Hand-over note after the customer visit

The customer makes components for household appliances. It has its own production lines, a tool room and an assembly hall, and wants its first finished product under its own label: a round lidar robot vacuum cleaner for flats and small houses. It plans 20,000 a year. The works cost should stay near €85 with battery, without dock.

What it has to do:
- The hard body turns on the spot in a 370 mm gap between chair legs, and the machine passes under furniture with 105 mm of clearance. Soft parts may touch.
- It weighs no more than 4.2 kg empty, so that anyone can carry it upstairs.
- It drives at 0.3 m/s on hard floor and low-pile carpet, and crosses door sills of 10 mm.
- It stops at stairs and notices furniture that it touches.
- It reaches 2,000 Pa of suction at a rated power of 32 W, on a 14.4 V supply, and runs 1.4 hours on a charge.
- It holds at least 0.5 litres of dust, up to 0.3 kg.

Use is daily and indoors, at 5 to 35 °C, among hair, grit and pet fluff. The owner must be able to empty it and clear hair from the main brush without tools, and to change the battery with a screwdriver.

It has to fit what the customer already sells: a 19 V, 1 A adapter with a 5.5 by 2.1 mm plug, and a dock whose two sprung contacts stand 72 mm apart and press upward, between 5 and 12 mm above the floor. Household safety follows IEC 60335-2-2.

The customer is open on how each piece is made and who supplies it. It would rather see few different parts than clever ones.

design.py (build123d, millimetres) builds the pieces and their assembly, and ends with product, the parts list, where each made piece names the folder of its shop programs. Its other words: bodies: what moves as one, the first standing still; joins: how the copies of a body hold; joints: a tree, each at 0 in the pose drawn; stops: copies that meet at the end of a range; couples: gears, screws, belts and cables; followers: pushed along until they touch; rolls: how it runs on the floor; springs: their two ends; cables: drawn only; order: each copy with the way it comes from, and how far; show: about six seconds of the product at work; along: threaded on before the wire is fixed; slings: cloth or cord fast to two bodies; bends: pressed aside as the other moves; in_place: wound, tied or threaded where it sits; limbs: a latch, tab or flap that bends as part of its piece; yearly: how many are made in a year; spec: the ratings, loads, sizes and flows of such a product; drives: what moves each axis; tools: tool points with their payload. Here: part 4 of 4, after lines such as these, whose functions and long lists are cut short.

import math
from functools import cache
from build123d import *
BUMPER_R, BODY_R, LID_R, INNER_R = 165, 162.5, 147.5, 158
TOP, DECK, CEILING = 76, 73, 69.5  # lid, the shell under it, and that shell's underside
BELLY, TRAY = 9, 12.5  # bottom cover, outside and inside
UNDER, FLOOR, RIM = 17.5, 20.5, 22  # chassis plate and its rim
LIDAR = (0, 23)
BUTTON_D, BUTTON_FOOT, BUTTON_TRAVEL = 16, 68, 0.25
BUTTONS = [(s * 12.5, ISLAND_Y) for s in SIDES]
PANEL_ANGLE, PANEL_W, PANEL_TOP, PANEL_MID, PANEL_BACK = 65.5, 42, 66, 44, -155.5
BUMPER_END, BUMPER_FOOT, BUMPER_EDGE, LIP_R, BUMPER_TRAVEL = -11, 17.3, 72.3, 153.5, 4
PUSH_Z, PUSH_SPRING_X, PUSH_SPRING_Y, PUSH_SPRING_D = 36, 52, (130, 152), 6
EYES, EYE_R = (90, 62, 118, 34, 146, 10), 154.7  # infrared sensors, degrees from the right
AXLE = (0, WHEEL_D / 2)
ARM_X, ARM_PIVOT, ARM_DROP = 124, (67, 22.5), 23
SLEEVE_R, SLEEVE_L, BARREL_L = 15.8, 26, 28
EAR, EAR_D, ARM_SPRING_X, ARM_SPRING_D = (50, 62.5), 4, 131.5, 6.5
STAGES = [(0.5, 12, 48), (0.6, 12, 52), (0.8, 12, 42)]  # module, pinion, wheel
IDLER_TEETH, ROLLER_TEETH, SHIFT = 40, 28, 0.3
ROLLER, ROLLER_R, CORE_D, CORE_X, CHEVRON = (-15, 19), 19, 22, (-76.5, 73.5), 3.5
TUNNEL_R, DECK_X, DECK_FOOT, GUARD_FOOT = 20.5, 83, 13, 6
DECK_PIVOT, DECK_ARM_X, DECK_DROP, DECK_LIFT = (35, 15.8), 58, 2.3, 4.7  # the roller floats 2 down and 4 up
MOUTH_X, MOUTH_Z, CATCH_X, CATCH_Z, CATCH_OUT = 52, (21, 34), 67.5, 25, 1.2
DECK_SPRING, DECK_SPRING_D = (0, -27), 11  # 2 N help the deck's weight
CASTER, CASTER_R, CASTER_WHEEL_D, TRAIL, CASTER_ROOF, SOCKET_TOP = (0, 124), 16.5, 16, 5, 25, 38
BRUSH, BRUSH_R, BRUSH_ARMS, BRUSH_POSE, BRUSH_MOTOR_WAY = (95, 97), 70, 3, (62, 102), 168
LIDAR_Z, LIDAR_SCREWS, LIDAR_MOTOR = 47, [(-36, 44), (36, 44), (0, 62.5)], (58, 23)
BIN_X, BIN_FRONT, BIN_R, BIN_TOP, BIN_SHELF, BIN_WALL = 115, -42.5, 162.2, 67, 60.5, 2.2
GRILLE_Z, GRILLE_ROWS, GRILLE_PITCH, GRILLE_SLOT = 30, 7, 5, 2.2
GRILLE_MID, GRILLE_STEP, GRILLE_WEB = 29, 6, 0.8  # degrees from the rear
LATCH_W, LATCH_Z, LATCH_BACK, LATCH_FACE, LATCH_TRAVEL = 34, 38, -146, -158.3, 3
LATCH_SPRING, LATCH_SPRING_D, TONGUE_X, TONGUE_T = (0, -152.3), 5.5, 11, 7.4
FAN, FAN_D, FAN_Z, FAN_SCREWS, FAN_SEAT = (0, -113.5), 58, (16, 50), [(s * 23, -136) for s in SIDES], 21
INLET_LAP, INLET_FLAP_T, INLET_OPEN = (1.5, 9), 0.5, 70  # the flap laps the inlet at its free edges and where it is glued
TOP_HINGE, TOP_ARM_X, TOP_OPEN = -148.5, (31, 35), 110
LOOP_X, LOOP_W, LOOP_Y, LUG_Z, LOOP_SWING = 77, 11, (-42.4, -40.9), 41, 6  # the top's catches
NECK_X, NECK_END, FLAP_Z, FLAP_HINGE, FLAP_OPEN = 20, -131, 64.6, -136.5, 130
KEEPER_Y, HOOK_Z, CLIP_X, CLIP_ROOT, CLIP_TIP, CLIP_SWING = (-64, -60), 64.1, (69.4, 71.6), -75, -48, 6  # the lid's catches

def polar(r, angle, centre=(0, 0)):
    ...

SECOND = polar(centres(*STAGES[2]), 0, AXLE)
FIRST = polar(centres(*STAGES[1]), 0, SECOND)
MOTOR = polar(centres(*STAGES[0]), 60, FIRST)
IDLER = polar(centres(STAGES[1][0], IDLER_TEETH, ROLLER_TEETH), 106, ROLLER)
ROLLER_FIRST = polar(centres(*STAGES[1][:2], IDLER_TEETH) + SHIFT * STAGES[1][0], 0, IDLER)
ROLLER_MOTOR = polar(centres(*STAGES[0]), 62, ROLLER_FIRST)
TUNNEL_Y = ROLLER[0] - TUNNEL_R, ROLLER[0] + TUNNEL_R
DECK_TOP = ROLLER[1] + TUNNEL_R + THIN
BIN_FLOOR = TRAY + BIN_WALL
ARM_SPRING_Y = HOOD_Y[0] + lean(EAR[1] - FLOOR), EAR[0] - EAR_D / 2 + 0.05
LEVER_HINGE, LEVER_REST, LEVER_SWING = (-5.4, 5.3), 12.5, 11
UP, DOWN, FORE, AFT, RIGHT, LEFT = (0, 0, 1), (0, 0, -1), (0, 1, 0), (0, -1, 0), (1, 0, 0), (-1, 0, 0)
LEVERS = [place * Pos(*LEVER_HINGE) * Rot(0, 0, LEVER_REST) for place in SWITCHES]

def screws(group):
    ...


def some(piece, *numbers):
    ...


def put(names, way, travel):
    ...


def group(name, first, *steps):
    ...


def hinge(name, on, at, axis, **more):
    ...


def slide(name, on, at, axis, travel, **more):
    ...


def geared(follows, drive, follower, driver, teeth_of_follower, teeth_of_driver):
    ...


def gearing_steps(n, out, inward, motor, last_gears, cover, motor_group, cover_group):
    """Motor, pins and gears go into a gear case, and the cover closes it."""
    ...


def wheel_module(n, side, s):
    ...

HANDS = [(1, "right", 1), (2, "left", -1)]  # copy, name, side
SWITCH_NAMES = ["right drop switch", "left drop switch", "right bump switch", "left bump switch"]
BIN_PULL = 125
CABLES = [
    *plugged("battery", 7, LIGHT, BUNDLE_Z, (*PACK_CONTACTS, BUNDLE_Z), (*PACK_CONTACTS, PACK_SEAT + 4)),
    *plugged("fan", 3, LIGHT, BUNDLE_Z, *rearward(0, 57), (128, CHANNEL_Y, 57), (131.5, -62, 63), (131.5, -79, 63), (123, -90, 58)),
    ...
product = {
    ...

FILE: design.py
    "joints": [
        *[joint for n, side, s in HANDS for joint in (
            hinge(f"{side} arm", "frame", [s * (ARM_X - BARREL_L / 2), *ARM_PIVOT], RIGHT, range=[0, ARM_DROP], lifted=True),
            hinge(f"{side} wheel", f"{side} arm", [s * ARM_X, *AXLE], LEFT),
            hinge(f"{side} second gear", f"{side} arm", [s * (ARM_X + 7), *SECOND], LEFT),
            hinge(f"{side} first gear", f"{side} arm", [s * (ARM_X + 7), *FIRST], LEFT),
            hinge(f"{side} rotor", f"{side} arm", [s * ARM_X, *MOTOR], LEFT),
            hinge(f"{side} brush", "frame", [s * BRUSH[0], BRUSH[1], FLOOR], [0, 0, s]),
            slide(f"{side} button", "frame", [*BUTTONS[n - 1], DECK], DOWN, BUTTON_TRAVEL, holds_by=[f"Key switch-{n}", f"Key plunger-{n}"]))],
        *[hinge(name, "frame", list((place * Pos(0, 0, 2.9)).position), list(-place.z_axis.direction), range=[0, LEVER_SWING]) for name, place in zip(SWITCH_NAMES, LEVERS)],
        hinge("caster", "frame", [*CASTER, CASTER_ROOF + 5], UP),
        hinge("caster roller", "caster", [0, CASTER[1] - TRAIL, CASTER_WHEEL_D / 2], LEFT),
        hinge("deck", "frame", [0, *DECK_PIVOT], LEFT, range=[-DECK_DROP, DECK_LIFT], lifted=True),
        hinge("roller", "deck", [0, *ROLLER], LEFT),
        hinge("idler", "deck", [-DECK_X - 7, *IDLER], LEFT),
        hinge("roller first gear", "deck", [-DECK_X - 7, *ROLLER_FIRST], LEFT),
        hinge("roller rotor", "deck", [-DECK_X, *ROLLER_MOTOR], LEFT),
        hinge("lidar", "frame", [*LIDAR, LIDAR_Z + 5], UP),
        hinge("lidar rotor", "frame", [*LIDAR_MOTOR, LIDAR_Z + 5], UP),
        slide("bumper", "frame", [0, INNER_R, FLOOR], AFT, BUMPER_TRAVEL),  # its pegs' windows also let it float 2.4 to each side, which works the other side's switch alone
        slide("bin", "frame", [0, FAN[1], TRAY], AFT, BIN_PULL, comes_out=True, after={"latch": LATCH_TRAVEL}, holds_by=["Latch-1", "Top shell-1"]),
        hinge("fan", "bin", [*FAN, FAN_Z[0] + 12], UP),
        slide("latch", "bin", [0, LATCH_SPRING[1], LATCH_Z], DOWN, LATCH_TRAVEL),
        hinge("bin top", "bin", [0, TOP_HINGE, FLAP_Z], RIGHT, range=[0, TOP_OPEN], holds_by=["Bin top-1", "Bin-1"],
              after={"latch": LATCH_TRAVEL, "bin": BIN_PULL, "right top catch": LOOP_SWING, "left top catch": LOOP_SWING}),
        hinge("bin lid", "bin top", [0, FLAP_HINGE, FLAP_Z], RIGHT, range=[0, FLAP_OPEN], holds_by=["Bin lid-1", "Bin top-1"],
              after={"latch": LATCH_TRAVEL, "bin": BIN_PULL, "right lid catch": CLIP_SWING, "left lid catch": CLIP_SWING})],
    "stops": [
        *[{"joint": f"{side} arm", "at": at, "between": [f"{side.title()} wheel arm-1", f"{side.title()} wheel housing-1"]} for _, side, _ in HANDS for at in (0, ARM_DROP)],
        {"joint": "deck", "at": -DECK_DROP, "between": ["Roller deck-1", "Bottom cover-1"]}, {"joint": "deck", "at": DECK_LIFT, "between": ["Roller deck-1", "Chassis-1"]},
        *[{"joint": "bumper", "at": at, "between": ["Bumper strip-1", "Chassis-1"]} for at in (0, BUMPER_TRAVEL)],
        {"joint": "latch", "at": 0, "between": ["Latch-1", "Fan cover-1"]}, {"joint": "latch", "at": LATCH_TRAVEL, "between": ["Latch-1", "Bin-1"]},
        {"joint": "bin top", "at": 0, "between": ["Bin top-1", "Bin-1"]}, {"joint": "bin top", "at": TOP_OPEN, "between": ["Bin top-1", "Fan cover-1"]},
        *[{"joint": "bin lid", "at": at, "between": ["Bin lid-1", "Bin top-1"]} for at in (0, FLAP_OPEN)]],
    "couples": [
        *[couple for n, side, _ in HANDS for couple in (
            geared(f"{side} second gear", f"{side} wheel", f"Second gear-{n}", f"Axle gear-{n}", *STAGES[2][1:]),
            geared(f"{side} first gear", f"{side} second gear", f"First gear-{n}", f"Second gear-{n}", *STAGES[1][1:]),
            geared(f"{side} rotor", f"{side} first gear", f"Motor pinion-{n}", f"First gear-{n}", *STAGES[0][1:]))],
        geared("idler", "roller", "Idler gear-1", "Roller gear-1", IDLER_TEETH, ROLLER_TEETH),
        geared("roller first gear", "idler", "First gear-3", "Idler gear-1", STAGES[1][1], IDLER_TEETH),
        geared("roller rotor", "roller first gear", "Motor pinion-3", "First gear-3", *STAGES[0][1:]),
        {"follows": "lidar rotor", "drive": "lidar", "between": ["Lidar pulley-1", "Lidar head-1"], "belt": "Lidar belt-1"}],
    "followers": [{"joint": name, "between": [f"Switch lever-{k + 1}", presser], "toward": -1}
                  for k, (name, presser) in enumerate(zip(SWITCH_NAMES, ("Wheel motor-1", "Wheel motor-2", "Bumper-1", "Bumper-1")))],
    "springs": [
        *[{"copy": f"Arm spring-{n}", "from": ["frame", [s * ARM_SPRING_X, ARM_SPRING_Y[0], EAR[1]]], "to": [f"{side} arm", [s * ARM_SPRING_X, ARM_SPRING_Y[1], EAR[1]]]} for n, side, s in HANDS],
        *[{"copy": f"Bumper spring-{n}", "from": ["frame", [s * PUSH_SPRING_X, PUSH_SPRING_Y[0], PUSH_Z]], "to": ["bumper", [s * PUSH_SPRING_X, PUSH_SPRING_Y[1], PUSH_Z]]} for n, _, s in HANDS],
        {"copy": "Deck spring-1", "from": ["deck", [*DECK_SPRING, DECK_TOP]], "to": ["frame", [*DECK_SPRING, CEILING]]},
        {"copy": "Latch spring-1", "from": ["bin", [*LATCH_SPRING, BIN_FLOOR]], "to": ["latch", [*LATCH_SPRING, LATCH_Z]]}],
    "drives": [  # the 385 motors give 8 mN m at 0.8 A and 22 at 2 A; the speeds under load are those on the 14.4 V rail
        *[{"joint": f"{side} wheel", "by": [f"Wheel motor-{n}", f"Wheel motor shaft-{n}"], "rated": 0.37, "peak": 1, "speed": 540} for n, side, _ in HANDS],
        *[{"joint": f"{side} brush", "by": [f"Brush motor-{n}", f"Brush shaft-{n}"], "rated": 0.04, "peak": 0.12, "speed": 900} for n, side, _ in HANDS],
        {"joint": "roller", "by": ["Roller motor-1", "Roller motor shaft-1"], "rated": 0.06, "peak": 0.16, "speed": 6000},
        {"joint": "lidar", "by": ["Lidar base-1", "Lidar pulley-1"], "rated": 0.003, "peak": 0.012, "speed": 1800},
        {"joint": "fan", "by": ["Fan-1", "Impeller-1"], "rated": 0.0055, "peak": 0.01, "speed": 132000}],  # the wheel's tip runs at 58 m/s, for 2100 Pa
    "tools": [{"on": "Bin-1", "at": [0, -75, 30], "payload_kg": 0.3}],  # 0.6 litres of heavy dust, estimated
    "rolls": {"along": FORE, "wheels": [["right wheel", "Tyre-1"], ["left wheel", "Tyre-2"], ["caster roller", "Caster roller-1"]]},
    "cables": CABLES,
    "order": [
        {"put": ["Chassis-1"]},
        *[put([f"Brush motor-{n}", f"Brush shaft-{n}"], UP, 45) for n in (1, 2)], put(some("Brush motor screw", 1, 2, 3, 4), DOWN, 10),
        *[put([f"Microswitch-{n}", f"Switch lever-{n}"], UP, 30) for n in (1, 2, 3, 4)], put(some("Switch screw", 1, 2, 3, 4), UP, 15),
        *[step for hand in HANDS for step in wheel_module(*hand)],
        put("Counterweight-1", UP, 30), put(some("Weight screw", 1, 2), DOWN, 20), put(some("Charging pad", 1, 2), DOWN, 12), put(screws("pads"), DOWN, 15),
        put(some("Cliff sensor", 1, 2, 3, 4), UP, 35), put(screws("cliff sensors"), UP, 20), put(some("Beacon receiver", 1, 2), UP, 40),
        put(some("Obstacle sensor", *range(1, len(EYES) + 1)), UP, 40), put("Bay contacts-1", UP, 15), put("Battery contacts-1", UP, 15), put(screws("battery contacts"), UP, 10),
        group("roller case", "Roller gear case-1", put(["Output bearing outer-3", "Output bearing inner-3"], LEFT, 25), put("Roller spindle-1", RIGHT, 30), put("Roller dog-1", RIGHT, 15)),
        group("mouth", "Mouth frame-1", put("Mouth bellows-1", FORE, 15), put("Mouth seal-1", AFT, 10)),
        group("deck", "Roller deck-1", put("Deck pin-1", RIGHT, 15), put("Deck pin-2", LEFT, 15), put("@roller case", DOWN, 70), put(screws("roller case"), LEFT, 20),
              *gearing_steps(3, LEFT, RIGHT, "Roller motor", ("Roller gear-1", "Idler gear-1"), "Roller gear cover-1", "roller motor", "roller cover"), put("@mouth", AFT, 15)),
        put("@deck", DOWN, 70), put("Bottom cover-1", DOWN, 25), put(screws("cover"), DOWN, 20), put(screws("mouth frame"), DOWN, 15),
        group("speaker panel", "Speaker panel-1", put("Speaker-1", [*polar(1, 90 - PANEL_ANGLE), 0], 10)), put("@speaker panel", UP, 45),
        group("switch panel", "Switch panel-1", put(["Main switch-1", "Charging jack-1"], [*polar(1, PANEL_ANGLE - 90), 0], 25), put("Jack nut-1", [*polar(-1, PANEL_ANGLE - 90), 0], 15)), put("@switch panel", UP, 45),
        put("Main board-1", UP, 25), put(screws("board"), UP, 15),
        put(["Lidar base-1", "Lidar head-1", "Lidar pulley-1"], UP, 40), {"put": ["Lidar belt-1"], "in_place": "wound"}, put(screws("lidar"), UP, 15),  # the belt is stretched over its pulleys
        put("Deck spring-1", UP, 30),
        group("button board", "Button board-1", *[put([f"Key switch-{n}", f"Key plunger-{n}"], UP, 10) for n in (1, 2)]),
        group("top", "Top shell-1", put("Turret cap-1", UP, 15), put(screws("cap"), DOWN, 10), put("Button bezel-1", UP, 10), put(some("Button", 1, 2), DOWN, 20),
              put("@button board", DOWN, 15), put(screws("buttons"), DOWN, 10)),
        put("@top", UP, 75), put(screws("shell"), DOWN, 60),
        put(some("Bumper spring", 1, 2), FORE, 30),
        group("bumper", "Bumper-1", put("Bumper window-1", FORE, 150), put("Rubber bead-1", FORE, 150)), put("@bumper", FORE, 180), put("Bumper strip-1", DOWN, 25), put(screws("strip"), DOWN, 10),
        group("caster", "Caster fork-1", put("Caster stem-1", UP, 15), put("Caster ring-1", UP, 10), put("Caster roller-1", DOWN, 20), put("Caster pin-1", RIGHT, 30)), put("@caster", DOWN, 40),
        put("Battery-1", DOWN, 30), put("Battery door-1", DOWN, 15), put(screws("door"), DOWN, 20),
        group("roller", "Roller core-1", put("Roller blade-1", UP, 10), put("Roller blade-2", DOWN, 10), put("Bristle row-1", AFT, 10), put("Bristle row-2", FORE, 10),
              put(["Roller bearing outer-1", "Roller bearing inner-1"], RIGHT, 10), put("Roller cap-1", RIGHT, 10)),
        {"put": ["@roller"], "path": [[5, 0, 0], [0, 0, -45]]},
        group("guard", "Roller guard-1", put("Scraper lip-1", DOWN, 10)), put("@guard", DOWN, 25),
        *[step for n, side, _ in HANDS for step in (  # the arms are injected round the hub and the tufts
            group(f"{side} brush", [f"Brush hub-{n}", *some("Tuft", 3 * n - 2, 3 * n - 1, 3 * n)], {"put": [f"Brush arms-{n}"], "in_place": "poured"}),
            put(f"@{side} brush", DOWN, 20), put(screws(f"{side} brush"), DOWN, 15))],
        put("Lid tape-1", UP, 25), put("Glass lid-1", UP, 25),
        group("coarse filter", "Filter frame-1", put("Filter mesh-1", UP, 5)),
        group("bin top", "Bin top-1", put("Top seal-1", DOWN, 25), put("@coarse filter", UP, 25), put("Filter foam-1", UP, 25), put(["Fine filter-1", "Filter band-1"], UP, 25),
              group("bin lid", "Bin lid-1", put("Lid seal-1", DOWN, 10)), put("@bin lid", UP, 15), put("Lid pin-1", RIGHT, 15), put("Lid pin-2", LEFT, 15)),
        group("bin", "Bin-1", put("Inlet flap-1", UP, 40), put(["Fan-1", "Impeller-1"], UP, 55), put(screws("fan"), UP, 50), put("Fan seal-1", UP, 20), put(some("Exhaust foam", 1, 2), UP, 45),
              put("Bin contacts-1", UP, 20), put("Latch spring-1", UP, 55), put("Latch-1", UP, 35), put("Fan cover-1", UP, 30), put(screws("fan cover"), UP, 15),
              put("@bin top", UP, 35), put("Lid pin-3", RIGHT, 12), put("Lid pin-4", LEFT, 12)),
        put("@bin", AFT, BIN_PULL)],
    "show": [
        {"move": {"roll": 260, "right brush": 900, "left brush": 900, "roller": 2160, "lidar": 1080, "fan": 3600}, "seconds": 2.5, "steady": True},
        {"move": {"bumper": BUMPER_TRAVEL, "deck": DECK_LIFT, "roll": 264, "right brush": 1020, "left brush": 1020, "roller": 2520, "lidar": 1260, "fan": 4320}, "seconds": 0.4},
        {"move": {"bumper": 0, "deck": 0, "roll": 0, "right brush": 1800, "left brush": 1800, "roller": 4320, "lidar": 2160, "fan": 7200}, "seconds": 2, "steady": True},
        {"move": {"latch": LATCH_TRAVEL}, "seconds": 0.3},
        {"move": {"bin": 90}, "seconds": 0.7},
        {"move": {"bin": 0}, "seconds": 0.7},
        {"move": {"latch": 0}, "seconds": 0.2}],
    "spec": {"size": [330, 330, 95], "grams": 3700, "volts": 14.4, "watts": 32, "run_hours": 1.4,
             "flows": [{"of": "air", "bar": 0.02, "in": [0, TUNNEL_Y[0] - 1, sum(MOUTH_Z) / 2], "out": [*polar(BIN_R - 1, 270 + GRILLE_MID), GRILLE_Z + 3 * GRILLE_PITCH],
                        "open": {"inlet flap": INLET_OPEN}, "shut": {"inlet flap": 0}}]}}
